**Background**

We supply machine builders with powered running gear. They fit crates, shelving or sprayers to it and sell the result under their own names. They ask for a four-wheel drive flatbed chassis that follows a walking operator or obeys a hand-held remote in halls, yards and on wet ramps.

**Goals**

- Carry 100 kg at 6 km/h, and climb a 10° ramp when wet.
- Stand on that ramp, loaded, with the power off.
- After an emergency stop, halt within 1 m on the level. Stop on contact ahead.
- Follow at 1 to 7 m; obey the remote up to 30 m.
- Work 6 hours on a charge. The battery locks in and comes out by hand.
- Turn round in a 1.3 m aisle.
- Take 600 x 400 mm crates on a clear area of at least 640 x 500 mm, no higher than 300 mm. Half the load may stand on a strip 100 mm wide. Straps must find a hold.
- Keep cargo off the controls: a 500 N forward push must leave no lasting bend.

**Constraints**

- 500 a year.
- Works cost about €1,800, with battery and remote.
- At most 1,000 mm long, 650 mm wide and 600 mm high.
- At most 55 kg, so that two people can lift it into a van.
- Ground clearance at least 30 mm.
- 36 V supply, shared with the builders' own equipment; 800 W rated drive power in all.
- Rain and splashing to IPX4.
- Builders keep few spares, so parts should be common between corners.

The designer's answer:

## What the ramp and the aisle ask

I allow 41 kg for the cart, but size the drive for 47 kg, so 147 kg loaded.

- Climbing 10°: 147 x 9.81 x sin 10° = 250 N, plus 3% rolling resistance: 293 N, or 7.3 N m a wheel at 100 mm radius.
- Parking there: 250 N, or 6.3 N m a wheel.
- Turning on the spot: the tyres scrub. With a 496 mm wheelbase and 514 mm track, 0.69 of the grip force acts along the wheel. A centred payload puts about 400 N on each rear wheel, so at a grip of 0.8 it needs about 22 N m, for seconds.

## Four fixed wheels

| Choice | Alternative | Why it loses |
|---|---|---|
| Four driven wheels | Two driven, two castors | At a wet grip of 0.3, half the weight gives 213 N; the ramp needs 293 N. Four wheels give 426 N |
| Steering by speed difference | Steered axle | Needs room to turn, and adds pivots and cost |
| Rigid frame | Rockers or springs | More pieces and cost; yards and halls are fairly flat |
| 200 mm tyres under the tray | 250 mm tyres | With the same 41 mm clearance the load surface rises from 263 to 313 mm; the limit is 300 |
| Battery across the front | Battery under the load | The pack, 74 mm at its thinnest, doesn't fit the 36.5 mm bay; hung below the frame it would sit in spray and be awkward to take out |
| Slats | 3 mm steel plate | 9.4 kg against 3 kg, and it holds water |

Straps pass round the slats outboard of the deck.

## One gearmotor for every corner

A gearless hub motor would have to give 7.3 N m continuously and need a 6.3 N m brake. One spur stage, 13 to 92 teeth, cuts both by 7.08. It sets the motor 41 mm behind the axle, beside the leg.

| At each wheel | Needed | Available |
|---|---|---|
| Ramp | 7.3 N m | 1.7 x 7.08 x 0.92 = 11 N m |
| Turn on the spot | about 22 N m | 31 N m at 20 A |
| Parking | 6.3 N m | 1.5 x 7.08 = 10.6 N m |

At 20 A the pinion takes 4.86 N m, or 935 N at its teeth. Over 12 mm of face and module 0.8, with a form factor of 2.5, that is about 240 MPa at the root. The flanks see about 190 x 2.5 x √(935 x 1.14 / (12 x 10.4)) = 1,400 MPa, which calls for case-hardened steel.

The wheel overhangs two bearings, a 6301 and a 6303, 28.5 mm apart. Three times 400 N, 55.5 mm from the inner one, loads the outer with 2.3 kN. The side force of a turn on the spot, 230 N at the floor, adds 0.8 kN. Half the load along the tray's rear edge puts about 550 N on a rear wheel, and about 630 N up the 10° ramp with the load's middle 0.4 m above the ground. Three times 630 N, with a side force grown to 362 N, makes 3.7 + 1.3 = 5.0 kN on the outer bearing and 3.1 kN on the inner, against static ratings of 6.55 and 4.15 kN. The slimmer 6003 and 6001, rated about 3.25 and 2.36 kN, would fall short by 1.7 and 0.7 kN. The wider bearings push the gears out by 4 mm and take as much from the rim's hub; the rotor's shaft runs on at 14 mm thick, so that the pinion's neck stays short.

The unit's bolt pattern is symmetrical about the line from axle to rotor, so left and right share every piece. That makes 2,000 a year, and the cost aim then favours die-cast housings, covers and rims. The castings need draft, and machining is left to faces, seats, grooves and holes.

## Stopping without current

Each rotor has a spring-applied brake inside the end cover. Stop button, safety edge and watchdog all break one 12 V line. It feeds the contactor, the gate drivers and the relays that otherwise short the windings, so no firmware stands in the way.

The edge closes within 2 mm and yields 7 mm more. That suits only a creep, so a range finder must slow the cart first. A second one looks astern. If the front one misses a leg, the edge meets it at up to 6 km/h, with 0.6 m still to run. The front one must be safety-rated and break the 12 V line itself when anything comes within the braking distance. Only a speed monitor apart from the firmware may mute it, at a creep, so that the cart can still turn in the aisle; the price of both has to be worked out against the €1,800.

## A frame that is also the electronics bay

The side rails are 40 x 20 x 2 tube. They take the load to plate legs, and a portal ties each pair of legs. The 40 mm height also houses a 30 mm contactor between floor and deck. An off-centre crate puts about 750 N on one rail. Over the 424 mm between legs that is 80 N m, or 60 MPa at the drilled section.

A slat with 500 N in the middle, held only at its ends, sees 500 x 552 / 4 = 69 N m, or 136 MPa.

The hoop keeps cargo off the control tower. Its posts and bar are 20 x 20 x 2 tube, with a section modulus of 740 mm³. 500 N on one post alone, 206 mm above the tray's rim, makes 103 N m, or about 140 MPa. With 500 N in the middle of the bar, the posts give 0.5 mm and the bar 0.4 mm, and the tower is 2 mm away. Tube of 20 x 10 x 2 would see about 400 MPa on one post, above the steel's 355, and its bar would lean on the tower from about 200 N. The deeper tube costs the tray 10 mm at its front end, which leaves 706 mm for crates.

| Pieces | Material | Process |
|---|---|---|
| Rails, end tubes, hoop | S355 | Sawn, frame tubes drilled, welded |
| Legs, portals, gussets | S355, 5 mm | Laser cut, welded |
| Slats; tray rim | S235 | Sawn; laser cut and bent |
| Floor, deck, battery housing, tower | DC01, 1.2 and 1.5 mm | Laser cut, bent where needed |
| Battery rail, bumper carrier | 6063-T6 | Extruded, anodised |
| Motor castings, rims | A380 | Die cast, machined |
| Rotor shaft, output gear | 16MnCr5 | Turned, hobbed, hardened, ground |
| Axle | 42CrMo4 | Turned, milled, ground |
| Gasket | Fibre card | Die cut |
| Light barrier | EPDM foam | Laser cut |

Tube and sheet need no product tooling, which suits 500 a year.

Motor kits, brakes, bearings, tyres, battery, contactor, safety edge, radio and range finders are bought.

## Cables and water

One driver board serves each axle and sheds its heat into the floor. Each motor's single cable rises inboard of its leg through a floor grommet. The tower's cable climbs behind the battery in a duct that its plug passes. Foam tape seals the bay, the deck has drip edges and the floor has drains.

## Assembly and service

1. Weld and coat the frame; fit boards and bay cables.
2. Bolt on the gearmotors and plug them in.
3. Add battery housing, bumper, electronics and tower.
4. Lay the deck, screw down the tray, fit wheels and battery.

There is no hatch: tray and deck come off to reach the bay. That makes service slower, but leaves no lid to leak.

## Check against the brief

| Target | Verdict |
|---|---|
| 100 kg; half on a strip | By calculation rails and slats hold, and with half on the rear edge the wheel bearings see 5.0 kN of 6.55 and 3.1 kN of 4.15; to be tested. Not shown for the 5 mm legs, which the wheels' overhang bends: their stress has to be worked out |
| 6 km/h | Met: 159 rpm on 200 mm tyres |
| 10° wet ramp | Pull met by calculation with an even load: 440 N rated against 293 N; the wet grip of 0.3 is assumed: to be tested. With half the load on the rear edge the front wheels grip only 48 N, so each rear gearmotor must give 12.3 N m, above its rated 11: its heating has to be worked out |
| Parked, power off | Brakes hold 425 N against 250 N by calculation; wet grip to be tested. Loaded at the rear edge, front grip and rear brakes hold only 260 N, too slim a margin: a stronger brake has to be chosen |
| Halt within 1 m | Brakes alone: about 0.6 m, with 50 ms to close; to be tested |
| Stop on contact | Missed at 6 km/h: the cart runs on for about 0.6 m. Missed too: a caught leg can't be freed. At a creep: to be tested. The edge, 208 mm up, also passes over low things, and its strip ends 16 mm inside the tyres' outer faces: it must reach lower and wider |
| Following, remote | Radio rated for 30 m; both to be tested |
| 6 hours | 540 Wh allows a mean of 90 W; rolling loaded at 6 km/h takes 72 W at the wheels alone. The buyer must name the duty, and the pack be sized to it; to be tested |
| Battery out by hand | Met: key and slide |
| 1.3 m aisle | 1.05 m about the wheelbase's middle; uneven load shifts that point, by at most 140 mm rearward if the cart is to fit: to be worked out and tested |
| Clear area, height | Met: 706 x 556 mm, at 263 mm |
| Straps | Met: 69 mm of each slat lies open on either side of the deck |
| 500 N push | Met by calculation at the tubes: 500 N on one post gives about 140 MPa, against the steel's 355. In the middle the hoop gives 0.9 mm of the 2 mm to the tower. The posts' feet pull on the tray's rim, 2 mm of S235: whether it stays straight, and what it adds, is to be tested |
| Overall size | Met: 874 x 576 x 522 mm; a spare key left hanging adds a few millimetres |
| 55 kg | Estimated 41 to 47 kg; to be weighed |
| Clearance | Met: 37 mm under the legs |
| 36 V, 800 W | Met for the drive: four motors of 200 W. The model has no outlet for the builders' equipment yet: its plug, fuse and current have to be worked out |
| IPX4 | To be tested |
| Common corner parts | Met for wheels, legs and gearmotors but for their cables, longer at the front: all must get that length |
| €1,800 | Not costed; served by the shared gearmotor, rigid frame and untooled sheet, but the safety-rated range finder may break it |

Also open: feet narrower than 66 mm can drop between two slats. On uneven ground a wheel can lift. The brakes have no release lever, so a cart without battery power is carried. The buyer has still to say whether these three will do; if not, closer slats, a rocker and a lever are needed. After touching a wall the cart stays pressed against it until the operator pushes the stop button and lets it out, which allows about 20 s to back off. A leg caught there stays caught too: the brakes need a hold-to-release button, fed from ahead of the contactor, so that anyone can push the cart back. Its place, its line to the four coils and their heat, 20 W each at 36 V, have to be worked out. Its creep on a ramp has to be tested.

I have still to work out the safety-rated range finder with its speed monitor, and the brakes' release button: the model that follows has neither. Each of the two holds up its release.

design.py (build123d, millimetres) builds the pieces and their assembly, and ends with product, the parts list, where each made piece names the folder of its shop programs. Its other words: bodies: what moves as one, the first standing still; joins: how the copies of a body hold; joints: a tree, each at 0 in the pose drawn; holds_by: the pair that keeps a setting, or hand, or load; loose: taken away before the rest moves; couples: gears, screws, belts and cables; rolls: how it runs on the floor; order: each copy with the way it comes from, and how far; show: about six seconds of the product at work; comes_out: pulls right out; slack: loose by nature, but captive; along: threaded on before the wire is fixed; in_place: wound, tied or threaded where it sits; carries: the load of its use; yearly: how many are made in a year; spec: the ratings, loads, sizes and flows of such a product; drives: what moves each axis; tools: tool points with their payload; harnesses: wires and cables with their ends, holds and runs, cut to length. Part 1 of 4:

FILE: design.py
"""Four-wheel-drive follow-me flatbed cart. +y is forward, +x the cart's right; the origin lies on the floor under the middle of the slats."""
import functools
import math

from build123d import *


# ---- Sheet, holes and fits
SHEET = 1.5  # housings and floor
PLATE = 5  # portals, legs and gussets
SEAM = 0.1  # root gap of a welded sheet seam
GAP = 0.4  # between coated sheet pieces that nest
CLEAR = {3: 3.4, 4: 4.5, 6: 6.6}
PITCH = {3: 0.5, 4: 0.7, 6: 1, 8: 1.25}
CLINCH_HOLE = {3: 4.2, 4: 5.4}  # self-clinching nuts and standoffs
LEAD_IN = 0.5
PLUG_HOLE, PLUG_BORE, PLUG_FLANGE, PLUG_SKIN, GROMMET_LIP = 20, 15, 25, 0.8, 2  # membrane grommet for a motor cable
LEAD_HOLE, LEAD_BORE = 11, 8.4  # sleeve grommet that a sensor's plug passes
RIVET_NUTS = {4: (6, 9, 1, 9.5, 4.5, 4.7), 6: (9, 13, 1.5, 14, 6.5, 7.2)}  # hole, flat head, its height, depth, thread, neck
SUNK_NUTS = {3: (5, 6, 0.5, 9, 4, 3.7), 4: (6, 7, 0.5, 10.5, 4.5, 4.7)}  # rivet nuts with a small countersunk head

# ---- Wheels and axles
TYRE_D, TYRE_W, TRACK = 200, 62, 514
FRONT_AXLE, REAR_AXLE, AXLE_Z = 294, -202, TYRE_D / 2
TREADS, TREAD_W, TREAD_DEEP, TREAD_SPREAD = 17, 2.6, 2, 14
TYRE_SHOULDER, TYRE_SHOULDER_R, TYRE_RING, TYRE_SEAM = 91, 11, 81, 0.5

# ---- Subframe
FRAME_W, FRAME_REAR, FRAME_FRONT, FRAME_Z = 380, -358, 458.5, 199
FRAME_TUBE = TUBE_W, TUBE_H, TUBE_WALL, TUBE_R = 20, 40, 2, 3
FRAME_TOP = FRAME_Z + TUBE_H
RAIL_X, RAIL_FROM, RAIL_TO = (FRAME_W - TUBE_W) / 2, FRAME_REAR + TUBE_W / 2, FRAME_FRONT - TUBE_W / 2
FLOOR_Z = FRAME_Z + TUBE_R  # floor of the electronics bay
FLOOR_TOP = FLOOR_Z + SHEET
TAPE_W, TAPE_T = 18, 1.5  # foam tape all round the frame's top
DECK_Z = FRAME_TOP + RIVET_NUTS[4][2]  # deck and battery base stop on the rivet nuts' heads, and squeeze the tape by a third
DECK_T, DRIP_H, DRIP_GAP = 1.2, 8, 0.5  # drip edges at the sides and the rear
DECK_PAD = 12  # under each slat without screws, to hold the deck down between its screws
TUBE_SEAM = (2, 0.2)  # the tube's own weld, scraped: wide, deep
DRAIN_D, DRAIN_INSET = 4, 12  # lets condensation out
LIP_H, FOAM_H, FOAM_T, FOAM_GAP = 16, 15, 5, 3.5  # a foam strip between two lips shuts the slot ahead of the deck
PORTAL_AHEAD, PORTAL_BEAM, GUSSET = 74, 26, 69
LEG_W, LEG_TOE, LEG_STEP, LEG_R, LEG_HEEL, LEG_RELIEF = 72, -13, 61, 63, -16, 58.5
LEG_JIG_HOLE, LEG_JIG_AT = 6, (64, -1)

# ---- Tray and hoop
TRAY_FRONT, TRAY_REAR, TRAY_W, TRAY_H, TRAY_T, TRAY_LEDGE = 350, -360, 560, 50, 2, 20
TRAY_L = TRAY_FRONT - TRAY_REAR
TRAY_Z = DECK_Z + DECK_T
TRAY_TOP = TRAY_Z + TRAY_H
NOTCH_X, NOTCH_W, NOTCH_DEEP, NOTCH_R = -187, 64, 21, 4  # frees the charging socket
SLAT, SLATS, SLAT_PITCH = 20, 8, 86
SLAT_TUBE = (SLAT, SLAT, 1.2, 2)  # wide, high, wall, corner
SLAT_L = TRAY_W - 4 * TRAY_T
SLAT_Y = [(k - (SLATS - 1) / 2) * SLAT_PITCH for k in range(SLATS)]
SCREWED_Y, LEDGE_INSET, REAR_SCREW_X = [SLAT_Y[3], SLAT_Y[5]], RAIL_FROM - TRAY_REAR, 150
LEDGE_SCREW_Y = TRAY_FRONT - LEDGE_INSET
TRAY_SCREW_X = RAIL_X - 1
TRAY_SCREWS = [(s * TRAY_SCREW_X, y) for y in SCREWED_Y for s in (-1, 1)]
LEDGE_SCREWS = [(s * x, y) for x, y in ((RAIL_X, LEDGE_SCREW_Y), (REAR_SCREW_X, RAIL_FROM)) for s in (-1, 1)]
LEDGE_HOLE = 5.5  # wide, for the scatter between two jig-welded frames
SLEEVE_D, SLEEVE_WALL, SLEEVE_CHAMFER = 10, 1.5, 11.8  # the tray's screws clamp through these, not through the rail's walls
SLEEVE_HOLE, SLEEVE_L = SLEEVE_D + 2 * SEAM, TRAY_Z + TRAY_T - RIVET_NUTS[6][2] - FRAME_Z
HOOP_W, HOOP_T, HOOP_LEAN, TOP_Z = 20, 20, 15.5, 500
HOOP_TUBE = (HOOP_W, HOOP_T, 2, 2.5)
HOOP_GUSSET_FROM = 11  # fills the wedge between post and tray corner
HOOP_MITRE = (90 - HOOP_LEAN) / 2
POST_FOOT = TRAY_W / 2 - HOOP_W / 2 / math.cos(math.radians(HOOP_LEAN))
POST_L = (TOP_Z - HOOP_W / 2 - TRAY_Z) / math.cos(math.radians(HOOP_LEAN))
BAR_L = 2 * (POST_FOOT - POST_L * math.sin(math.radians(HOOP_LEAN)))
BOX_W, BOX_H, BOX_DEEP, OPENING_R = 105, 95, 22, 8
BOX_SCREW_Z = TRAY_Z + TRAY_H / 2
LUG, LUG_T = 16, 4  # tapped weld lug
BOX_SCREW_X = BOX_W / 2 - SHEET - LUG / 2

# ---- Battery housing
HOOD_LEFT, HOOD_RIGHT, HOOD_REAR, HOOD_FRONT, HOOD_TOP = -157, FRAME_W / 2, 368, FRAME_FRONT + SHEET, 354
SKIRT_Z, BASE_WALL_Z, HOOD_SCREW_Z, HOOD_SCREW_X = 286, 299, 295, (-140, -20, 80, 178)
TAB_W, TAB_Z = 264, 207
WING_W, WING_Z = 368, 231  # behind the bumper the tab backs it out to the frame's corners
END_SCREW_Y, END_SCREW_Z, END_FLANGE = FRAME_FRONT - LUG / 2, (258, 341), 20
BASE_SCREW_Y, BASE_SCREW_X = 380, 150
BASE_SCREWS = [(-RAIL_X, BASE_SCREW_Y), (RAIL_X, BASE_SCREW_Y), (-BASE_SCREW_X, RAIL_TO), (BASE_SCREW_X, RAIL_TO)]
BASE_TOP = DECK_Z + SHEET
TRUNK_X, TRUNK_Y = -34, 378  # the tower's cable climbs here, in a duct that its plug passes
DUCT_BORE, DUCT_R, DUCT_WALL, DUCT_PLAY, DUCT_FLANGE, DUCT_END = (19.5, 5.6), 0.8, 1, 0.2, 1.6, DECK_Z - 3

# ---- Battery, about the middle of its underside at the housing's mouth
BATTERY_Y, BATTERY_Z, BATTERY_W, BATTERY_H, BATTERY_R = 420.5, BASE_TOP + 3, 74, 107, 6
SHELL_L, SHELL_WALL, FOOT_L = 275, 1.5, 20
HEAD_SIDE = [(0, 0), (-59, 0, 5), (-67, 38, 110), (-43, BATTERY_H - 2, 6), (0, BATTERY_H)]
HANDLE_PIVOT, HANDLE_T, HANDLE_PIN, HANDLE_END, HANDLE_R = (-49, 72), 7, 6, -9, 12
HANDLE_SIDE = [(-40, 80, 5), (-54, 80, 5), (-69, 32, 90), (-61, HANDLE_END, 4), (-51, HANDLE_END, 4), (-54, 32, 90)]
LOCK_AT, LOCK_D, LOCK_PROUD, LOCK_BARREL, LOCK_DEEP = (-24, 26), 30, 3, 20, 45
FUSE_CAP_AT, FUSE_CAP_D, SOCKET_AT, SOCKET_D, SOCKET_LID_AT, SOCKET_LID_D = (-25, 71), 21, (-19, 59), 22, (-25, 33), 26
GAUGE_W, GAUGE_Z, GAUGE_LAMPS = 24, (23, 64), (31, 36, 41, 46)
SCOOP_D, SCOOP_DEEP, HEAD_COLLAR, HEAD_SEAM, SCREW_POCKET = 32, 6, 5, 0.6, 8
SOCKET_SCREWS, PIVOT_SINK = [(SOCKET_AT[0] + s * 11, SOCKET_AT[1] - s * 11) for s in (-1, 1)], 2
SIDE_SCREWS = [(x, -BATTERY_W / 2, z) for x, z in SOCKET_SCREWS] + [(HANDLE_PIVOT[0], s * (BATTERY_W / 2 - PIVOT_SINK), HANDLE_PIVOT[1]) for s in (-1, 1)]
SIDE_TAP = 8
BOLT_D, BOLT_HOLE, BOLT_THROW, LOCK_FLAT = 8, 10, 4, 8.5
HEAD_SCREW_X, HEAD_SCREWS, PORT_L = -12, [(s * 17, BATTERY_H - 3.5) for s in (-1, 1)], 20
KEY_T, BOW_T, KEY_BOW, KEY_BLADE, KEY_IN, KEY_EYE, RING_R, RING_WIRE = 2.4, 4.4, (24, 21), (7, 32), 29.5, 5.5, 8, 1.4  # seated, the key ends 10 behind the bumper's nose
RING_SWING, SPARE_SWING = 30, 14  # the spare key dangles over the bumper
CELL_D, CELL_L, CELL_PITCH, CELL_ROWS, CELL_GROUPS = 18.4, 65, 18.6, 5, 10  # 18650 cells, 10S5P
GUIDE_FROM, GUIDE_TO, GUIDE_FOOT, GUIDE_HEAD, GUIDE_H, GUIDE_LIP = -190, 130, 24, 34, 8, 2.5
GUIDE_SCREW_X, GUIDE_PLAY, COUNTERSINK = (-130, 0, 110), 0.25, 9.4
NOSE_L, NOSE_TAPER, NOSE_DROP, NOSE_ANGLE = 12, 4, 1.8, 30  # the rail's lead-in, in plan and on top
FLARE, FLARE_L, FOOT_CHAMFER = 2.5, 10, 2  # the mouth of the pack's slot
CONTACT_X, CONTACT_L, CONTACT_W, CONTACT_H, CONTACT_NECK, CONTACT_EAR = HOOD_LEFT + SHELL_L + FOOT_L + 12, 24, 32, 46, 16, 4
CONTACT_Y, CONTACT_HOLE = BATTERY_Y - 12, (17, 25, 3)  # an XT90 plug passes
CONTACT_SCREWS = [(CONTACT_X, CONTACT_Y + s * (CONTACT_W / 2 + 7)) for s in (-1, 1)]
FLOAT_HOLE, FLOAT_D, FLOAT_LIP, FLOAT_SLEEVE, FLOAT_WASHER, FLOAT_SEAL = 9, 12, 1.4, 5.5, 0.8, 2  # the block floats on rubber bushes
FLOAT_H = CONTACT_EAR + 2 * FLOAT_LIP
PIN_D, PIN_L, PIN_PITCH, PIN_Z, PIN_TIP, PIN_NOSE, PIN_FUNNEL = 4, 12, 16, 32, 1.5, 3, 1

# ---- Tower
TOWER_W, TOWER_BROW, TOWER_KNEE, TOWER_SLOPE, TOWER_LIP, TOWER_FLANGE = 184, 422, 443, 20, 24, 18
TOWER_REAR = TRAY_FRONT + HOOP_T + 2  # clear of the hoop
TOWER_SCREW_Y, TOWER_SCREW_Z = (382, 424), 365
COVER_TOP, COVER_SCREWS = 479, [(s * 82.5, z) for s in (-1, 1) for z in (392, 462)]
WINDOW, WINDOW_Z = (44, 60), 409
WINDOW_T, WINDOW_LAP, WINDOW_PLAY = 3, 4, 0.3  # a flush pane, its flange bonded inside the skin
FITTING_Y, FITTING_PITCH, BUTTON_HOLE, BLANK_HOLE = 394, 45, 16.2, 20
POWER_X, MODE_X, BLANK_X, STOP_X = [(k - 1.5) * FITTING_PITCH for k in range(4)]
STOP_HEAD, STOP_RISE, STOP_COLLAR, STOP_TRAVEL, SWITCH_D, SWITCH_DEEP, SWITCH_TAB = 31, 22, 18, 4, 16, 26, 7
SWITCH_THREAD, SWITCH_NUT, TAB_PITCH = 15, 3, 8
BUTTON_HEAD, BUTTON_D, BUTTON_TRAVEL, BLANK_HEAD = 19, 12, 2.5, 24
DOUBLER_X, DOUBLER_W = (-88, 48), 32  # stiffens the top under the push buttons
DOUBLER_SCREWS = [(x, FITTING_Y + s * 9) for x in (-83, 43) for s in (-1, 1)]
FOOT_LEG, FOOT_LONG = 19, 56
FOOT_Y = sum(TOWER_SCREW_Y) / 2
CARRIER_Y, CARRIER_W, CARRIER_H = 410, 110, 90

# ---- Bumper, a safety edge
BUMPER_Z, BUMPER_L, BUMPER_H, BUMPER_DEEP, BUMPER_WALL, CAP_L, CAP_WALL = 221, 554, 25, 30, 2.5, 22, 1.6
CHANNEL_DEEP, CHANNEL_BACK, CHANNEL_WALL, CHANNEL_MOUTH = 13, 5, 2.5, 15
BUMPER_SCREW_X = (-172, -58, 58, 172)
STRIP_Y, STRIP_W, STRIP_WEB, STRIP_LEAD = 23.5, 12, 1, 3.6  # the strip lies in the nose and closes within 2; the hollow behind it gives 7 more

# ---- Electronics
PCB_T, PCB_R, PCB_HOLE, PCB_INSET = 1.6, 2, 3.2, 5
MAIN_PCB, POWER_PCB, DRIVER_PCB = (100, 70), (160, 100), (200, 110)
MAIN_Z, POWER_Y, DRIVER_Y, LINK_X, REAR_FEED_X, BATTERY_PLUG_X = 404, 262, (20, -275), 12, -38, 35
SHORT_STANDOFF, LONG_STANDOFF, FUSES, FUSE_PEG = 6, 8, [(x, -17) for x in (LINK_X, REAR_FEED_X)], 2.4
LOOP_AT, LOOP_PITCH, LOOP_HOLE = (38, -28), 14, 4.4  # the contactor's two leads are soldered through the power board
MOTOR_PEG, MOTOR_PEG_X = 3, 96  # the motor sockets' locating pegs
BOARD_Z = FLOOR_Z + SHORT_STANDOFF
SPREADER, SPREADER_T, SPREADER_X, PAD_T = (20, 60), 3, 56, 2  # the board squeezes the pad by a quarter
RADIO, RADIO_Z, RADIO_HOLES = (60, 24), 424, 52
RANGER, RANGER_Z, RANGER_HOLES, RANGER_BODY, RANGER_LEAD = (42, 18), 396, 34, (26, 14, 12), 8
BARRIER_T, BARRIER_R, BARRIER_SQUEEZE = 3, 0.5, 2  # black foam from between the front range finder's lenses to the pane
REAR_RANGER_Z, REAR_LEAD_X = 222, 36
CONTACTOR_AT, CONTACTOR, CONTACTOR_EARS, CONTACTOR_SHELF, CONTACTOR_POLES, EAR_T = (58, 122), (44, 40, 30), 56, (16, 10), 18, 3
CABLE_X, CABLE_AHEAD, TIE_X, FEED_X = 115, 38, 140, -158
TIE_MOUNT, TIE_MOUNT_H = 19, 5
CROSS_TIES = [(-85, 150), (-85, -85)]
TIES = [(-TIE_X, 215), (TIE_X, 215), (-TIE_X, 90), (TIE_X, 90), (LINK_X, -165), (-LINK_X, -165), (TRUNK_X, 342), (0, 380), (BATTERY_PLUG_X, 362), (-LINK_X, 130),
        (FEED_X, 60), (FEED_X, -10), *CROSS_TIES]

# ---- Gearmotor, one spur stage in grease: z runs outward along the axle from the leg's outer face, x toward the rotor
MODULE, PINION_TEETH, GEAR_TEETH, SHIFT, BACKLASH, PRESSURE_ANGLE = 0.8, 13, 92, 0.25, 0.05, 20
CASE_DEPTH = 0.15  # hardened skin, under half of the 0.33 that the tips are wide
OFFSET = MODULE * (PINION_TEETH + GEAR_TEETH) / 2
MOTOR_RISE = 11
DRAFT, DEEP_DRAFT, STOCK, PARTING, CAST_WALL, CAST_R = 2, 0.8, 0.5, 2, 3, 1.5
CAN_D, FIN_D, CAN_END, CAN_RING = 100, 105, -58, 4
FINS, FIN_ROOT, FIN_TIP, FIN_END = 60, 3.5, 2, -52
RIBS, RIB_T, RIB_H = 24, 2, 9
RIB_FILL_AT, RIB_FILL_D, RIB_FILL_H = (24, 101), 3.6, 7  # fills the slit where a rib grazes the gear case
LUGS, LUG_CIRCLE, LUG_D = 5, 105, 8.6
CASE_D, NOSE_D, CASE_WALL, CASE_BLEND, SPLIT, GASKET_T = 89, 38, 4, 6, 20, 0.5
COVER_Z, COVER_FACE, HUB_BOSS_D, HUB_BOSS_Z = SPLIT + GASKET_T, 37, 55, 57
COVER_FLOOR = COVER_FACE - CASE_WALL
MOUNT_CIRCLE, MOUNT_ANGLES, MOUNT_D, MOUNT_Z = 108, (104, 137, -137, -104), 14.5, 30
EAR_D, EAR_Z = 9, 28
STATOR_D, STATOR_BORE, STACK_Z, YOKE_T, STATOR_SLOTS, TOOTH_W, SHOE_T, SLOT_MOUTH = 92, 54, (-38, -8), 4.5, 12, 7, 2, 2.5
WINDING_D, WINDING_H, AIR_GAP, MAGNET_T, CORE_HOLES, CORE_HOLE = 79, 6, 0.5, 3, 5, 10
STATOR_FIT, PEG_D, PEG_L, PEG_R, PEG_ANGLE, PEG_BOSS = 0.08, 3, 20, 44.4, 147, 8  # the stator is shrunk in, and a peg in its notch takes the torque when hot
HALL_Z = STACK_Z[0] - WINDING_H - PCB_T
BEARINGS = {"608": (8, 22, 7, 12.5), "6301": (12, 37, 12, 19.5), "6902": (15, 28, 7, 19.2), "6303": (17, 47, 14, 26.5)}  # bore, outside, width, inner ring
TAIL_BEARING_Z, ROTOR_BEARING_Z, INNER_BEARING_Z, OUTER_BEARING_Z = -60, -1, 5.5, 33
SEAT_BOSS_D, AXLE_BOSS_D, SEAT_RELIEF, END_FLOAT = 35, 44, 22, 0.2  # the float keeps the cover from cramping the axle's bearings
WAVE_H, WAVE_FREE = 1.2, 1.7  # the wave washer as fitted and as sold
SEAL_D, SEAL_W, SEAL_Z, SPACER_D = 32, 7, 48, 22  # DIN 3760 22 x 32 x 7
GEAR_Z, GEAR_W, GEAR_BORE, PINION_Z, NECK_D, NECK_L, NECK_R, ROTOR_D, ROTOR_COLLAR, AXLE_COLLAR = 19, 12, 16, (18.5, 31.5), 8.7, 8.5, 2, 12, 18, 21
WEB_HOLES, WEB_HOLE, WEB_CIRCLE = 6, 15, 45  # lighten the output gear
PRESS, DOWEL_PRESS, SLIP = 0.03, 0.02, 0.03
BEARING_FIT, TAIL_FIT, SEAT_FIT, TAIL_PLAY = 0.01, 0.009, 0.016, 0.02  # m5 on the shafts, N7 in the castings; the tail bearing slides in G7
PINION_PLAY = 0.01  # the pinion's thin bearing lies in H7, uncramped, and the wave washer holds it to its shoulder
SEAL_PRESS, LIP_PRESS, BUSH_PRESS = 0.2, 0.6, 0.4  # rubber, on the diameter
KEY, KEY_SEAT, KEY_RISE, GEAR_KEY_L, HUB_KEY_L = 5, 3, 2.3, 12, 18  # DIN 6885 A 5 x 5
LID_T, LID_WALL, LID_SINK, LID_D, LID_DOME_D, LID_BOSS_D, LID_BOSS_H = 5.5, 2.5, 3, 99, 95, 40, 1.5
SPIGOT, O_RING, O_GROOVE, O_GROOVE_Z = 4, 1.5, (2, 1.15), CAN_END + 0.8
OUTLET_Z, OUTLET_D, MOTOR_CABLE = -49, 8.5, 7
LID_TAP, LID_DRILL, CASE_TAP, CASE_DRILL, DOWEL_D, DOWEL_L, OUTLET_FACE, OUTLET_SPOT = 8.5, 10.5, 10, 13, 4, 10, 48.5, 12
LID_FACE, CASE_FLOOR = CAN_END - LID_T, PARTING + CAST_WALL
TAIL_MOUTH, TAIL_FLOOR = TAIL_BEARING_Z + BEARINGS["608"][2], TAIL_BEARING_Z - WAVE_H
SPACER_Z = OUTER_BEARING_Z + BEARINGS["6303"][2]
COVER_SHOULDER = SPACER_Z + END_FLOAT
TAIL_D, JOURNAL_D, AXLE_D = (BEARINGS[size][0] for size in ("608", "6902", "6303"))
JOURNAL_END = ROTOR_BEARING_Z + BEARINGS["6902"][2]
SPACER_BORE = AXLE_D + 0.1

# ---- Holding brake, in the end cover round the tail bearing's boss
BRAKE_D, BRAKE_BORE, BRAKE_H, BRAKE_POT_H = 60, 28, 14, 8
BRAKE_PLATE_D, BRAKE_PLATE_BORE, BRAKE_PLATE_T, DISC_D, DISC_T, DISC_PLAY = 54, 30, 2, 47, 2, 0.05
BRAKE_HEX, BRAKE_HEX_L, BRAKE_HUB_D, BRAKE_HUB_L = 24, 5.5, 18, 13.5  # the disc's hexagon passes over the tail bearing
BRAKE_LUGS, BRAKE_CIRCLE, BRAKE_LUG_W, BRAKE_LUG_T = 3, 76, 7, 1.5
BRAKE_BOSS_W, BRAKE_SPOT, BRAKE_TAP, BRAKE_DRILL = 8, 10, 5.5, 7
BRAKE_SOCKET, BRAKE_SOCKET_ANGLE = (8, 6, 6), -60  # JST PH, 2 pins
LID_FLOOR = LID_FACE + LID_WALL
BRAKE_Z, BRAKE_SEAT = LID_FLOOR + 0.5, CAN_END + SPIGOT - STOCK  # it stands on its lugs, clear of the cast floor
DISC_Z = BRAKE_Z + BRAKE_POT_H + BRAKE_PLATE_T

# ---- Rim, in the gearmotor's frame
WHEEL_Z = (TRACK - FRAME_W) / 2
RIM_D, RIM_W, RIM_BED, RIM_INSIDE, RIM_LIP, RIM_FLANGE = 128, 50, 114, 104, 102, 3.5
RIM_BACK, RIM_FACE = WHEEL_Z - RIM_W / 2, WHEEL_Z + RIM_W / 2
HUB_D, HUB_FACE_D, HUB_POCKET, HUB_BACK, HUB_SEAT, HUB_FACE, SPOKE_T = 29, 42, 30, 58, 80, 83, 6.5
SPOKES, DOG_HOLE, DOG_CIRCLE, DOG_DEEP = 4, 2, 38, 3
SPOKE_WINDOW = [(29, 29.5), (20.5, 24.5), (16.5, 17), (19.5, 9.5), (30.5, -5), (37.5, -25)]  # from the leading tip round the nose to the trailing tip
SPOKE_TIPS = (41, -38)
BED_RIB, BED_RIB_ANGLES = 1.5, (-30, 0, 30, 150, 180, 210)  # they bite into the tyre and drive it in the wet
TYRE_BORE = 111.5  # as moulded: it is stretched onto the rim and its ribs
AXLE_END, AXLE_TAP, AXLE_DRILL = HUB_SEAT - 1, 20, 25
KEYWAYS = [(GEAR_BORE / 2 - KEY_SEAT, GEAR_Z + GEAR_W / 2 - 0.5, GEAR_KEY_L), (AXLE_D / 2 - KEY_SEAT, (HUB_BACK + AXLE_END) / 2, HUB_KEY_L)]  # floor, middle, length
WASHER_D, WASHER_T = 23, 4  # DIN 6340 M8

CORNERS = {"front left": (-1, FRONT_AXLE, -59), "front right": (1, FRONT_AXLE, 0), "rear right": (1, REAR_AXLE, 0), "rear left": (-1, REAR_AXLE, -21)}  # side, axle, spoke angle


def polar(r, angle, about=(0, 0)):
    return (about[0] + r * math.cos(math.radians(angle)), about[1] + r * math.sin(math.radians(angle)))


def slope(angle):
    return math.tan(math.radians(angle))


def corners(size, about=(0, 0)):
    """A board's four screw places."""
    return [(about[0] + a * (size[0] / 2 - PCB_INSET), about[1] + b * (size[1] / 2 - PCB_INSET)) for a in (-1, 1) for b in (-1, 1)]


ROTOR = (OFFSET, 0)
MOUNTS = [polar(MOUNT_CIRCLE / 2, a) for a in MOUNT_ANGLES]
CASE_SCREWS = [polar(CASE_D / 2 + 4, a) for a in (68, 180, -68)] + [polar(NOSE_D / 2 + 4, 0, ROTOR)]
DOWELS = [polar(CASE_D / 2 + 2, a) for a in (42, -42)]
LID_SCREWS = [polar(LUG_CIRCLE / 2, k * 360 / LUGS) for k in range(LUGS)]
BRAKE_SCREWS = [polar(BRAKE_CIRCLE / 2, k * 360 / BRAKE_LUGS) for k in range(BRAKE_LUGS)]
PEG = polar(PEG_R, PEG_ANGLE, ROTOR)
WEB_PLACES = [polar(WEB_CIRCLE / 2, (k + 0.5) * 360 / WEB_HOLES) for k in range(WEB_HOLES)]
BAY_STANDOFFS = corners(POWER_PCB, (0, POWER_Y)) + [p for y in DRIVER_Y for p in corners(DRIVER_PCB, (0, y))]
CONTACTOR_SCREWS = [(CONTACTOR_AT[0] + s * CONTACTOR_EARS / 2, CONTACTOR_AT[1]) for s in (-1, 1)]
CABLE_HOLES = [(side * CABLE_X, axle + CABLE_AHEAD) for side, axle, _ in CORNERS.values()]
RADIO_SCREWS, RANGER_SCREWS = ([(s * pitch / 2, z) for s in (-1, 1)] for pitch, z in ((RADIO_HOLES, RADIO_Z), (RANGER_HOLES, RANGER_Z)))
REAR_RANGER_X = (-RANGER_HOLES / 2, RANGER_HOLES / 2)
DECK_PADS = [(s * RAIL_X, y) for y in SLAT_Y if y not in SCREWED_Y for s in (-1, 1)]
WINDOW_PLANE = Plane((0, TOWER_BROW + (TOWER_KNEE - WINDOW_Z) * slope(TOWER_SLOPE), WINDOW_Z), (-1, 0, 0), (0, *polar(1, TOWER_SLOPE)))
CUT = Mode.SUBTRACT


# ---------------------------------------------------------------- Sketches and features
def outline(points):
    """A face through corners (x, y) or rounded corners (x, y, radius)."""
    with BuildSketch() as sketch:
        add(Face(Wire.make_polygon([p[:2] for p in points])))
        for x, y, r in (p for p in points if len(p) == 3):
            fillet(sketch.vertices().sort_by_distance((x, y, 0))[0], r)
    return sketch.sketch


def folded(points, t):
    """The section of bent sheet, inside radius t. The metal lies to the left of the line through the points."""
    line = [Vector(*p) for p in points]
    ways = [(b - a).normalized() for a, b in zip(line, line[1:])]
    near, far = [], []
    for p, a, b in zip(line, ways[:1] + ways, ways + ways[-1:]):
        q = p + Vector(-a.Y - b.Y, a.X + b.X) * (t / (1 + a.dot(b)))
        turn = a.cross(b).Z
        radii = ((), ()) if abs(turn) < 1e-9 else ((2 * t,), (t,)) if turn > 0 else ((t,), (2 * t,))
        near.append((p.X, p.Y, *radii[0]))
        far.append((q.X, q.Y, *radii[1]))
    return outline(near + far[::-1])


def block(xs, ys, zs, mode=Mode.ADD):
    with Locations((sum(xs) / 2, sum(ys) / 2, sum(zs) / 2)):
        Box(abs(xs[1] - xs[0]), abs(ys[1] - ys[0]), abs(zs[1] - zs[0]), mode=mode)


def rod(d, z0, z1, mode=Mode.ADD):
    with Locations((0, 0, (z0 + z1) / 2)):
        Cylinder(d / 2, abs(z1 - z0), mode=mode)


def cone(d0, d1, z0, z1, mode=Mode.ADD):
    with Locations((0, 0, (z0 + z1) / 2)):
        Cone(*((d0 / 2, d1 / 2) if z1 > z0 else (d1 / 2, d0 / 2)), abs(z1 - z0), mode=mode)


def boss(d, z0, z1, draft=DRAFT, mode=Mode.ADD):
    """A cast boss or cored hole that narrows from z0 to z1."""
    cone(d, d - 2 * abs(z1 - z0) * slope(draft), z0, z1, mode)


def seat(d, mouth, bottom, mode=CUT):
    """A bore with a lead-in at its mouth."""
    rod(d, mouth, bottom, mode)
    cone(d + 2 * LEAD_IN, d, mouth, mouth + math.copysign(LEAD_IN, bottom - mouth), mode)


def spun(points, mode=Mode.ADD):
    """Revolves corners (radius, z) about z."""
    revolve(Plane.XZ * outline(points), Axis.Z, mode=mode)


def along_x(section, x0, x1, mode=Mode.ADD):
    extrude(Plane.YZ.offset(x0) * section, x1 - x0, dir=(1, 0, 0), mode=mode)


def along_y(section, y0, y1, mode=Mode.ADD):
    extrude(Plane.XZ.offset(-y0) * section, y1 - y0, dir=(0, 1, 0), mode=mode)


def along_z(section, z0, z1, mode=Mode.ADD):
    extrude(Plane.XY.offset(z0) * section, z1 - z0, dir=(0, 0, 1), mode=mode)


def holes(d, places, axis="z", length=8, mode=CUT):
    """Round holes through a wall, centred on the places."""
    with Locations(*places):
        Cylinder(d / 2, length, rotation={"x": (0, 90, 0), "y": (90, 0, 0), "z": (0, 0, 0)}[axis], mode=mode)


def tube(w, h, wall, r, length, start=0, end=0):
    """Rectangular tube along z with mitred ends."""
    with BuildPart() as part:
        with BuildSketch(Plane.XY.offset(-w)):
            RectangleRounded(w, h, r)
            RectangleRounded(w - 2 * wall, h - 2 * wall, r - wall, mode=CUT)
        extrude(amount=length + 2 * w)
        split(bisect_by=Plane((0, 0, 0), z_dir=(-slope(start), 0, 1)), keep=Keep.TOP)
        split(bisect_by=Plane((0, 0, length), z_dir=(-slope(end), 0, 1)), keep=Keep.BOTTOM)
    return part.part


def tip_d(teeth, shift):
    return MODULE * (teeth + 2 + 2 * shift)


def involute_gear(teeth, shift):
    """A spur gear's outline, with a tooth on +x."""
    alpha = math.radians(PRESSURE_ANGLE)
    tip, base = tip_d(teeth, shift) / 2, MODULE * teeth / 2 * math.cos(alpha)
    root = tip - 2.25 * MODULE
    thick = MODULE * (math.pi / 2 + 2 * shift * math.tan(alpha)) - BACKLASH

    def half(r):
        roll = math.acos(min(base / r, 1))
        return math.degrees(thick / (MODULE * teeth) + math.tan(alpha) - alpha - math.tan(roll) + roll)

    low, step = max(root, base), 360 / teeth
    radii, edges = (low, (low + tip) / 2, tip), []
    for a in (k * step for k in range(teeth)):
        for s in (-1, 1):
            edges.append(Edge.make_three_point_arc(*[polar(r, a + s * half(r)) for r in radii]))
            if low > root:
                edges.append(Edge.make_line(polar(root, a + s * half(low)), polar(low, a + s * half(low))))
        edges.append(Edge.make_three_point_arc(polar(tip, a - half(tip)), polar(tip, a), polar(tip, a + half(tip))))
        edges.append(Edge.make_three_point_arc(polar(root, a + half(low)), polar(root, a + step / 2), polar(root, a + step - half(low))))
    return Face(Wire.combine(edges)[0])


# ---------------------------------------------------------------- Subframe
def frame_tube(length):
    return tube(*FRAME_TUBE, length, -45, 45)


def rivet_nut_holes(places):
    """Through the tube's top or bottom wall."""
    holes(RIVET_NUTS[4][0], places, "y")


def sunk_nut_holes(d, places):
    """Countersunk holes for flush rivet nuts, in the tube's outer wall."""
    with Locations(*[Plane((TUBE_W / 2, y, z), z_dir=(1, 0, 0)) for y, z in places]):
        seat(SUNK_NUTS[d][0], 0, -2 * TUBE_WALL)


def make_side_rail():
    with BuildPart() as rail:
        add(frame_tube(RAIL_TO - RAIL_FROM))
        holes(SLEEVE_HOLE, [(TRAY_SCREW_X - RAIL_X, 0, y - RAIL_FROM) for y in SCREWED_Y], "y", 2 * TUBE_H)
        for s in (-1, 1):  # in both walls, so that one rail serves both sides; the lower ones drain it
            rivet_nut_holes([(0, s * TUBE_H / 2, y - RAIL_FROM) for y in (LEDGE_SCREW_Y, BASE_SCREW_Y)])
            with Locations(*[Plane((TRAY_SCREW_X - RAIL_X, s * TUBE_H / 2, y - RAIL_FROM), z_dir=(0, -s, 0)) for y in SCREWED_Y]):
                cone(SLEEVE_CHAMFER, SLEEVE_HOLE, 0, (SLEEVE_CHAMFER - SLEEVE_HOLE) / 2, CUT)  # takes the sleeve's weld, dressed flush
    return rail.part


def make_rail_sleeve():
    with BuildPart() as sleeve:
        add(make_sleeve(SLEEVE_D, SLEEVE_D - 2 * SLEEVE_WALL, SLEEVE_L))
    return sleeve.part


def make_rear_tube():
    with BuildPart() as rear:
        add(frame_tube(2 * RAIL_X))
        rivet_nut_holes([(0, -TUBE_H / 2, RAIL_X + s * REAR_SCREW_X) for s in (-1, 1)])
        down, (wide, deep) = TUBE_Z - REAR_RANGER_Z, TUBE_SEAM
        block((TUBE_W / 2 - deep, TUBE_W), (-wide / 2, wide / 2), (-TUBE_W, FRAME_W), CUT)
        sunk_nut_holes(3, [(down, RAIL_X + x) for x in REAR_RANGER_X])
        holes(LEAD_HOLE, [(0, down, RAIL_X + REAR_LEAD_X)], "x", 2 * TUBE_W)
    return rear.part


def make_front_tube():
    with BuildPart() as front:
        add(frame_tube(2 * RAIL_X))
        up = BUMPER_Z - TUBE_Z
        rivet_nut_holes([(0, TUBE_H / 2, RAIL_X + s * BASE_SCREW_X) for s in (-1, 1)])
        sunk_nut_holes(4, [(up, RAIL_X + x) for x in BUMPER_SCREW_X])
        holes(LEAD_HOLE, [(0, up, RAIL_X)], "x", 2 * TUBE_W)
    return front.part


def make_floor():
    half, rear, front = FRAME_W / 2 - TUBE_W, FRAME_REAR + TUBE_W, FRAME_FRONT - TUBE_W
    with BuildPart() as floor:
        block((-half, half), (rear, front), (0, SHEET))
        holes(CLINCH_HOLE[3], BAY_STANDOFFS)
        holes(CLINCH_HOLE[4], CONTACTOR_SCREWS)
        holes(PLUG_HOLE, CABLE_HOLES)
        holes(DRAIN_D, [(s * (half - DRAIN_INSET), y) for s in (-1, 1) for y in (rear + DRAIN_INSET, front - DRAIN_INSET)])
    return floor.part


def make_deck():
    front, half, rear, bend, low = HOOD_REAR - SHEET - FOAM_GAP, FRAME_W / 2 + DRIP_GAP, FRAME_REAR - DRIP_GAP, 2 * DECK_T, DECK_T - DRIP_H
    with BuildPart() as deck:
        along_x(folded([(rear, low), (rear, 0), (front, 0), (front, LIP_H)], DECK_T), DECK_T - half, half - DECK_T)
        along_y(folded([(-half, low), (-half, 0), (half, 0), (half, low)], DECK_T), rear + DECK_T, front - bend)
        holes(SLEEVE_D + 1, TRAY_SCREWS)
        holes(LEDGE_HOLE, LEDGE_SCREWS)
    return deck.part


def make_portal():
    half = FRAME_W / 2 - PLATE
    right = [(half - GUSSET, -PORTAL_BEAM, PLATE / 2), (half - PLATE / 2, PLATE / 2 - PORTAL_BEAM - GUSSET), (half, PLATE / 2 - PORTAL_BEAM - GUSSET), (half, 0)]
    with BuildPart() as portal:
        along_z(outline(right + [(-x, *rest) for x, *rest in right[::-1]]), 0, PLATE)
    return portal.part


def make_leg():
    """About the axle: x forward, y up."""
    top, turn = FRAME_Z - AXLE_Z, 180 - MOTOR_RISE
    with BuildPart() as leg:
        with BuildSketch() as plate:
            Circle(LEG_R)
            add(outline([(LEG_HEEL, -LEG_R), (LEG_STEP, -LEG_R), (LEG_STEP, 0), (LEG_HEEL, 0)]), mode=Mode.INTERSECT)
            add(outline([(PORTAL_AHEAD - LEG_W, LEG_TOE), (PORTAL_AHEAD, LEG_TOE, 2), (PORTAL_AHEAD, top), (PORTAL_AHEAD - LEG_W, top)]))
            with Locations(polar(OFFSET, turn)):
                Circle(LEG_RELIEF, mode=CUT)  # clears the motor
            fillet(plate.vertices().group_by(Axis.X)[0], PLATE)
            with Locations(*[polar(MOUNT_CIRCLE / 2, a + turn) for a in MOUNT_ANGLES]):
                Circle(CLEAR[6] / 2, mode=CUT)
            with Locations(LEG_JIG_AT):
                Circle(LEG_JIG_HOLE / 2, mode=CUT)  # takes the welding jig's rod
        extrude(amount=PLATE)
    return leg.part


# ---------------------------------------------------------------- Tray
def tray_angle(length):
    """A length of rim along x: the wall's outside on y = 0, the ledge toward +y."""
    with BuildPart() as angle:
        along_x(folded([(0, TRAY_H), (0, 0), (TRAY_LEDGE, 0)], TRAY_T), -length / 2, length / 2)
    return angle.part


def tray_end(screw_x):
    with BuildPart() as end:
        add(tray_angle(TRAY_W - 2 * TRAY_T))
        for s in (-1, 1):  # coped over the sides' ledges and bends
            x0, x1 = s * (TRAY_W / 2 - TRAY_LEDGE), s * TRAY_W / 2
            block((x0, x1), (0, TRAY_LEDGE), (0, 2 * TRAY_T), CUT)
            block((x0 + s * TRAY_T, x1 - s * 2 * TRAY_T), (0, TRAY_T), (TRAY_T, 2 * TRAY_T))
        holes(LEDGE_HOLE, [(s * screw_x, LEDGE_INSET) for s in (-1, 1)])
    return end.part


def make_tray_side():
    with BuildPart() as side:
        add(tray_angle(TRAY_L))
    return side.part


def make_tray_front():
    with BuildPart() as front:
        add(tray_end(RAIL_X))
        with BuildSketch(Plane.XZ):
            with Locations((-NOTCH_X, TRAY_H)):
                RectangleRounded(NOTCH_W, 2 * NOTCH_DEEP, NOTCH_R)
        extrude(amount=-TRAY_T, mode=CUT)
    return front.part


def make_tray_rear():
    with BuildPart() as rear:
        add(tray_end(REAR_SCREW_X))
        holes(CLEAR[4], [(s * BOX_SCREW_X, 0, BOX_SCREW_Z - TRAY_Z) for s in (-1, 1)], "y")
    return rear.part


def make_slat():
    with BuildPart() as slat:
        add(tube(*SLAT_TUBE, SLAT_L))
    return slat.part


def make_screwed_slat():
    with BuildPart() as slat:
        add(make_slat())
        holes(RIVET_NUTS[6][0], [(0, -SLAT / 2, SLAT_L / 2 + s * TRAY_SCREW_X) for s in (-1, 1)], "y")
    return slat.part


def make_hoop_post():
    with BuildPart() as post:
        add(tube(*HOOP_TUBE, POST_L, -HOOP_LEAN, HOOP_MITRE))
    return post.part


def make_hoop_bar():
    with BuildPart() as bar:
        add(tube(*HOOP_TUBE, BAR_L, -HOOP_MITRE, HOOP_MITRE))
    return bar.part


def make_hoop_gusset():
    """About the tray's lower corner: x inward, y up."""
    lean = slope(HOOP_LEAN)
    with BuildPart() as gusset:
        along_z(outline([(0, HOOP_GUSSET_FROM), (HOOP_GUSSET_FROM * lean, HOOP_GUSSET_FROM), (TRAY_H * lean, TRAY_H), (0, TRAY_H, 1)]), -PLATE / 2, PLATE / 2)
    return gusset.part


def make_rear_box():
    """A folded pan with its face on z = 0."""
    w, h, bend = BOX_W / 2, BOX_H / 2, 2 * SHEET
    with BuildPart() as box:
        along_y(folded([(-w, BOX_DEEP), (-w, 0), (w, 0), (w, BOX_DEEP)], SHEET), bend - h, h - bend)
        along_x(folded([(-h, BOX_DEEP), (-h, 0), (h, 0), (h, BOX_DEEP)], SHEET), bend - w, w - bend)
        for s in (-1, 1):  # the walls widen above the corner reliefs and close the corners
            block((-w, w), (s * (h - SHEET), s * h), (bend + SHEET / 2, BOX_DEEP))
            block((s * (w - SHEET), s * w), (SHEET + 2 * SEAM - h, h - SHEET - 2 * SEAM), (bend + SHEET / 2, BOX_DEEP))
        with BuildSketch():
            RectangleRounded(*WINDOW, OPENING_R)
        extrude(amount=SHEET, mode=CUT)
    return box.part


def make_weld_lug():
    with BuildPart() as lug:
        block((-LUG / 2, LUG / 2), (-LUG / 2, LUG / 2), (0, LUG_T))
        rod(4, 0, LUG_T, CUT)
    return lug.part


# ---------------------------------------------------------------- Battery housing and tower: y and z from the hood's rear face and the base's underside
def housed(y, z):
    return (y - HOOD_REAR, z - DECK_Z)


def duct_section(grow):
    with BuildSketch() as section:
        RectangleRounded(DUCT_BORE[0] + 2 * grow, DUCT_BORE[1] + 2 * grow, DUCT_R + grow)
    return section.sketch


def duct_slot(z):
    along_z(Pos(TRUNK_X, TRUNK_Y - HOOD_REAR) * duct_section(DUCT_WALL + DUCT_PLAY), z - DECK_Z - SHEET, z - DECK_Z, CUT)


def make_cable_duct():
    """Hangs by its flange from the hood's top, z = 0."""
    end = DUCT_END - HOOD_TOP
    with BuildPart() as duct:
        along_z(duct_section(DUCT_WALL), end, 0)
        chamfer(duct.edges().group_by(Axis.Z)[0], 0.3)
        along_z(duct_section(DUCT_WALL + DUCT_FLANGE), 0, DUCT_FLANGE)
        along_z(duct_section(0), end, DUCT_FLANGE, CUT)
        chamfer(duct.faces().sort_by(Axis.Z)[-1].inner_wires()[0].edges(), 2 * LEAD_IN)
    return duct.part


def make_battery_base():
    with BuildPart() as base:
        along_x(folded([housed(HOOD_REAR - SHEET, BASE_WALL_Z), (-SHEET, 0), housed(FRAME_FRONT - 0.5, DECK_Z)], SHEET), -FRAME_W / 2, HOOD_RIGHT)
        block((-FRAME_W / 2, HOOD_LEFT), (-SHEET, 0), (LIP_H, BASE_WALL_Z - DECK_Z), CUT)  # only a lip beside the battery's head
        for d, places in ((CLEAR[4], BASE_SCREWS), (CLINCH_HOLE[4], [(x, BATTERY_Y) for x in GUIDE_SCREW_X] + CONTACT_SCREWS)):
            holes(d, [(x, y - HOOD_REAR) for x, y in places])
        duct_slot(BASE_TOP)
        with BuildSketch(Pos(CONTACT_X, CONTACT_Y - HOOD_REAR)):
            RectangleRounded(*CONTACT_HOLE)
        extrude(amount=SHEET, mode=CUT)
        holes(CLEAR[3], [(x, *housed(HOOD_REAR, HOOD_SCREW_Z)) for x in HOOD_SCREW_X], "y")
    return base.part


def make_battery_hood():
    with BuildPart() as hood:
        along_x(folded([housed(HOOD_FRONT, DECK_Z), housed(HOOD_FRONT, HOOD_TOP), housed(HOOD_REAR, HOOD_TOP), housed(HOOD_REAR, SKIRT_Z)], SHEET), HOOD_LEFT, HOOD_RIGHT)
        low, wing = TAB_Z - DECK_Z, WING_Z - DECK_Z
        right = [(WING_W / 2, low, 3), (WING_W / 2, wing, 3), (TAB_W / 2, wing, 2), (TAB_W / 2, 0)]
        along_y(outline(right + [(-x, *rest) for x, *rest in right[::-1]]), FRAME_FRONT - HOOD_REAR, HOOD_FRONT - HOOD_REAR)
        holes(CLEAR[4], [(x, *housed(HOOD_FRONT, BUMPER_Z)) for x in BUMPER_SCREW_X], "y")
        holes(LEAD_HOLE, [(0, *housed(HOOD_FRONT, BUMPER_Z))], "y")
        holes(CLINCH_HOLE[3], [(x, *housed(HOOD_REAR, HOOD_SCREW_Z)) for x in HOOD_SCREW_X[:-1]], "y")
        holes(CLEAR[3], [(HOOD_SCREW_X[-1], *housed(HOOD_REAR, HOOD_SCREW_Z))], "y")
        duct_slot(HOOD_TOP)
    return hood.part


def make_end_plate():
    """x from its outer face."""
    front, top = housed(FRAME_FRONT - GAP, HOOD_TOP - SHEET - GAP)
    low, high = SKIRT_Z - DECK_Z - 1, top - 4 * SHEET
    with BuildPart() as plate:
        along_x(outline([(GAP, SHEET + GAP, SHEET), (front, SHEET + GAP), (front, top, SHEET), (SHEET + GAP, top, SHEET), (SHEET + GAP, high + SHEET),
                         (4 * SHEET, high + SHEET), (4 * SHEET, low - SHEET), (GAP, low - SHEET)]), -SHEET, 0)
        along_z(folded([(-END_FLANGE, SHEET), (0, SHEET), (0, END_FLANGE)], SHEET), low, high)
        holes(CLEAR[4], [(0, *housed(END_SCREW_Y, z)) for z in END_SCREW_Z], "x")
        holes(CLINCH_HOLE[3], [(HOOD_SCREW_X[-1] - HOOD_RIGHT, *housed(HOOD_REAR, HOOD_SCREW_Z))], "y")
    return plate.part

def guide_section(play=0):
    """The battery rail's T, from the base's top face."""
    right = [(GUIDE_FOOT / 2 + play, 0), (GUIDE_FOOT / 2 + play, GUIDE_H - GUIDE_LIP - play), (GUIDE_HEAD / 2 + play, GUIDE_H - GUIDE_LIP - play, 0.5), (GUIDE_HEAD / 2 + play, GUIDE_H + play, 0.5)]
    return outline(right + [(-x, *rest) for x, *rest in right[::-1]])


def rail_stock():
    with BuildPart() as stock:
        along_x(guide_section(), GUIDE_FROM, GUIDE_TO)
    return stock.part


def make_battery_rail():
    half = GUIDE_HEAD / 2
    with BuildPart() as rail:
        add(rail_stock())
        for s in (-1, 1):
            along_z(outline([(GUIDE_FROM, s * half), (GUIDE_FROM, s * (half - NOSE_TAPER)), (GUIDE_FROM + NOSE_L, s * half)]), 0, GUIDE_H, CUT)
        along_y(outline([(GUIDE_FROM, GUIDE_H), (GUIDE_FROM, GUIDE_H - NOSE_DROP), (GUIDE_FROM + NOSE_DROP / slope(NOSE_ANGLE), GUIDE_H)]), -half, half, CUT)
        with Locations(*[(x, 0) for x in GUIDE_SCREW_X]):
            rod(CLEAR[4], 0, GUIDE_H, CUT)
            cone(COUNTERSINK, CLEAR[4], GUIDE_H, GUIDE_H - (COUNTERSINK - CLEAR[4]) / 2, CUT)
        holes(BOLT_HOLE, [(LOCK_X, 0)], length=3 * GUIDE_H)
    return rail.part


def tower_front(z):
    return TOWER_BROW + (TOWER_KNEE - z) * slope(TOWER_SLOPE)


def make_tower_skin():
    toe = HOOD_TOP + 0.6
    with BuildPart() as skin:
        along_x(folded([housed(tower_front(toe), toe), housed(TOWER_BROW, TOWER_KNEE), housed(TOWER_BROW, TOP_Z), housed(TOWER_REAR, TOP_Z), housed(TOWER_REAR, TOP_Z - TOWER_LIP)], SHEET), -TOWER_W / 2, TOWER_W / 2)
        holes(BUTTON_HOLE, [(x, *housed(FITTING_Y, TOP_Z)) for x in (POWER_X, MODE_X, STOP_X)])
        holes(BLANK_HOLE, [(BLANK_X, *housed(FITTING_Y, TOP_Z))])
        holes(CLEAR[3], [(x, *housed(y, TOP_Z)) for x, y in DOUBLER_SCREWS])
        with BuildSketch(Plane((0, *housed(tower_front(WINDOW_Z), WINDOW_Z)), WINDOW_PLANE.x_dir, WINDOW_PLANE.z_dir)):
            RectangleRounded(*WINDOW, OPENING_R)
        extrude(amount=2 * SHEET, both=True, mode=CUT)
    return skin.part


def make_button_plate():
    with BuildPart() as plate:
        block(DOUBLER_X, (-DOUBLER_W / 2, DOUBLER_W / 2), (0, SHEET))
        fillet(plate.edges().filter_by(Axis.Z), 2)
        holes(BUTTON_HOLE + GAP, [(x, 0) for x in (POWER_X, MODE_X)])
        holes(BLANK_HEAD, [(BLANK_X, 0)])
        holes(CLINCH_HOLE[3], [(x, y - FITTING_Y) for x, y in DOUBLER_SCREWS])
    return plate.part


def make_right_tower_side():
    """x from its outer face."""
    brow, top, flange_top = TOWER_BROW - SHEET, TOP_Z - SHEET, TOP_Z - TOWER_LIP - 2 * SEAM
    toe = tower_front(HOOD_TOP) - SHEET / math.cos(math.radians(TOWER_SLOPE))
    rear, back, relief = TOWER_REAR - HOOD_REAR, TOWER_REAR + 3 * SHEET, flange_top + SHEET
    with BuildPart() as side:
        along_x(outline([housed(back, HOOD_TOP), housed(toe, HOOD_TOP), (*housed(brow, TOWER_KNEE - SHEET * slope(TOWER_SLOPE / 2)), 2 * SHEET), (*housed(brow, top), SHEET + 0.5),
                         (*housed(TOWER_REAR + SHEET + SEAM, top), SHEET + 0.5), housed(TOWER_REAR + SHEET + SEAM, relief), housed(back, relief)]), -SHEET, 0)
        along_z(folded([(-TOWER_FLANGE, rear), (0, rear), (0, TOWER_FLANGE)], SHEET), HOOD_TOP - DECK_Z, flange_top - DECK_Z)
        holes(CLEAR[4], [(0, *housed(y, TOWER_SCREW_Z)) for y in TOWER_SCREW_Y], "x")
        holes(CLINCH_HOLE[4], [(x - TOWER_W / 2, *housed(TOWER_REAR, z)) for x, z in COVER_SCREWS if x > 0], "y")
    return side.part


def make_left_tower_side():
    with BuildPart() as side:
        mirror(make_right_tower_side(), Plane.YZ)
    return side.part


def make_tower_cover():
    with BuildPart() as cover:
        block((-TOWER_W / 2, TOWER_W / 2), (0.5, COVER_TOP - HOOD_TOP), (0, SHEET))
        fillet(cover.edges().filter_by(Axis.Z), 2)
        holes(CLEAR[4], [(x, z - HOOD_TOP) for x, z in COVER_SCREWS])
    return cover.part


def make_tower_foot():
    with BuildPart() as foot:
        along_x(folded([(0, FOOT_LEG), (0, 0), (FOOT_LEG, 0)], SHEET), -FOOT_LONG / 2, FOOT_LONG / 2)
        holes(CLINCH_HOLE[4], [(y - FOOT_Y, 0, TOWER_SCREW_Z - HOOD_TOP) for y in TOWER_SCREW_Y], "y")
    return foot.part


def make_board_carrier():
    with BuildPart() as carrier:
        along_x(folded([(0, CARRIER_H), (0, 0), (FOOT_LEG, 0)], SHEET), -CARRIER_W / 2, CARRIER_W / 2)
        fillet(carrier.edges().filter_by(Axis.Y).group_by(Axis.Z)[-1], 4)
        holes(CLINCH_HOLE[3], [(x, 0, z - HOOD_TOP) for x, z in corners(MAIN_PCB, (0, MAIN_Z)) + RADIO_SCREWS + RANGER_SCREWS], "y")
    return carrier.part


def window_outline(grow):
    with BuildSketch() as sketch:
        RectangleRounded(WINDOW[0] + 2 * grow, WINDOW[1] + 2 * grow, OPENING_R + grow)
    return sketch.sketch


def make_window():
    """Its outer face lies on z = 0."""
    with BuildPart() as window:
        along_z(window_outline(WINDOW_LAP), -WINDOW_T, -SHEET)
        along_z(window_outline(-WINDOW_PLAY), -SHEET, 0)
    return window.part


def make_light_barrier():
    """Keeps the sender's reflection in the pane out of the receiver. As cut, x from the range finder's face."""
    half = RANGER_BODY[1] / 2
    pane = tower_front(RANGER_Z) - WINDOW_T / math.cos(math.radians(TOWER_SLOPE))
    reach, lean = pane - RANGER_FACE + BARRIER_SQUEEZE, half * slope(TOWER_SLOPE)
    with BuildPart() as barrier:
        along_z(outline([(0, -half), (reach + lean, -half), (reach - lean, half), (0, half)]), 0, BARRIER_T)
        fillet(barrier.edges().filter_by(Axis.Z), BARRIER_R)
    return barrier.part


# ---------------------------------------------------------------- Bumper: y from the carrier's back
def nose_section(back, grow=0):
    """The bumper's D, from y = back to its round nose."""
    r, centre = BUMPER_H / 2 + grow, BUMPER_DEEP - BUMPER_H / 2
    with BuildSketch() as section:
        with BuildLine():
            Polyline((centre, r), (back, r), (back, -r), (centre, -r))
            ThreePointArc((centre, -r), (centre + r, 0), (centre, r))
        make_face()
    return section.sketch


def make_bumper_carrier():
    h, lip = BUMPER_H / 2, CHANNEL_DEEP - CHANNEL_WALL
    upper = [(0, h, 0.5), (CHANNEL_DEEP, h, 0.5), (CHANNEL_DEEP, CHANNEL_MOUTH / 2, 0.5), (lip, CHANNEL_MOUTH / 2, 0.5), (lip, h - CHANNEL_WALL, 0.5), (CHANNEL_BACK, h - CHANNEL_WALL, 0.5)]
    with BuildPart() as carrier:
        along_x(outline(upper + [(y, -z, r) for y, z, r in upper[::-1]]), -BUMPER_L / 2, BUMPER_L / 2)
        holes(CLEAR[4], [(x, 0, 0) for x in BUMPER_SCREW_X], "y", 3 * CHANNEL_BACK)
        holes(LEAD_HOLE, [(0, 0, 0)], "y", 3 * CHANNEL_BACK)
    return carrier.part


def make_bumper_cap():
    with BuildPart() as cap:
        along_z(nose_section(-CAP_WALL, CAP_WALL), -2, CAP_L - 2)
        fillet(cap.edges().filter_by(Axis.Z).group_by(Axis.X)[0], CAP_WALL)
        fillet(cap.edges().group_by(Axis.Z)[0], 1)
        along_z(nose_section(0), 0, CAP_L, CUT)
    return cap.part


# ---------------------------------------------------------------- Gearmotor
def case_outline(inset=0):
    """The gear case seen along the axle: the gear's drum, blended into the pinion's nose."""
    with BuildSketch() as sketch:
        Circle(CASE_D / 2 - inset)
        with Locations(ROTOR):
            Circle(NOSE_D / 2 - inset)
        fillet(sketch.vertices().filter_by(lambda v: abs(v.Y) > 1), CASE_BLEND + inset)
    return sketch.sketch


def case_body(inset, z0, z1, r=0):
    """The gear case or its pocket, drafted from z0 to z1 and rounded there."""
    with BuildPart() as body:
        extrude(Plane.XY.offset(z0) * case_outline(inset), z1 - z0, taper=DRAFT)
        if r:
            fillet(body.edges().group_by(Axis.Z)[-1 if z1 > z0 else 0], r)
    return body.part


def case_ears(width):
    """The ears that tie bolts, screws and dowels to the gear case's wall."""
    with BuildSketch() as ears:
        for p in (Vector(*p) for p in MOUNTS + CASE_SCREWS + DOWELS):
            SlotCenterPoint(p - p.normalized() * CASE_WALL * 1.5, p, width)
    return ears.sketch


def cooling_fin():
    with BuildPart() as fin:
        for z, w in ((PARTING - 1, FIN_ROOT), (FIN_END, FIN_TIP)):
            tip, root = FIN_D / 2 - 0.3 - (PARTING - z) * slope(DEEP_DRAFT), CAN_D / 2 - 2
            with BuildSketch(Plane.XY.offset(z)):
                Polygon((root, -w / 2 - 0.4), (tip, -w / 2 + 0.2), (tip, w / 2 - 0.2), (root, w / 2 + 0.4), align=None)
        loft(ruled=True)
    return fin.part


def face_rib():
    inner, outer = NOSE_D / 2 - CASE_WALL, FIN_D / 2 - 2
    with BuildPart() as rib:
        for x, h in ((inner, RIB_H), (outer, 1)):
            top = RIB_T / 2 - h * slope(DRAFT)
            with BuildSketch(Plane.YZ.offset(x)):
                Polygon((-RIB_T / 2, PARTING), (RIB_T / 2, PARTING), (top, PARTING + h), (-top, PARTING + h), align=None)
        loft(ruled=True)
    return rib.part


def finned_can():
    end, r, bore = CAN_END - STOCK, FIN_D / 2, (STATOR_D - STOCK) / 2
    taper = (ROTOR_BEARING_Z - end) * slope(DEEP_DRAFT)
    with BuildPart() as can:
        spun([(0, PARTING + 0.5), (r - 0.5, PARTING + 0.5), (r, PARTING), (r - CAN_RING * slope(DRAFT), PARTING - CAN_RING), (CAN_D / 2, PARTING - CAN_RING),
              (CAN_D / 2 - taper, end), (bore, end), (bore - taper, ROTOR_BEARING_Z, CAST_R), (0, ROTOR_BEARING_Z)])
        with BuildSketch(Plane.XY.offset(PARTING)):
            with PolarLocations(LUG_CIRCLE / 2 - 1.2, LUGS):
                SlotCenterToCenter(2.4, LUG_D)
        extrude(amount=end - PARTING, taper=DEEP_DRAFT)
        with Locations(*[Rot(0, 0, (k - 0.5) * 360 / FINS) for k in range(FINS) if k % (FINS // LUGS) > 1]):  # a wider gap beside each lug
            add(cooling_fin())
    return can.part
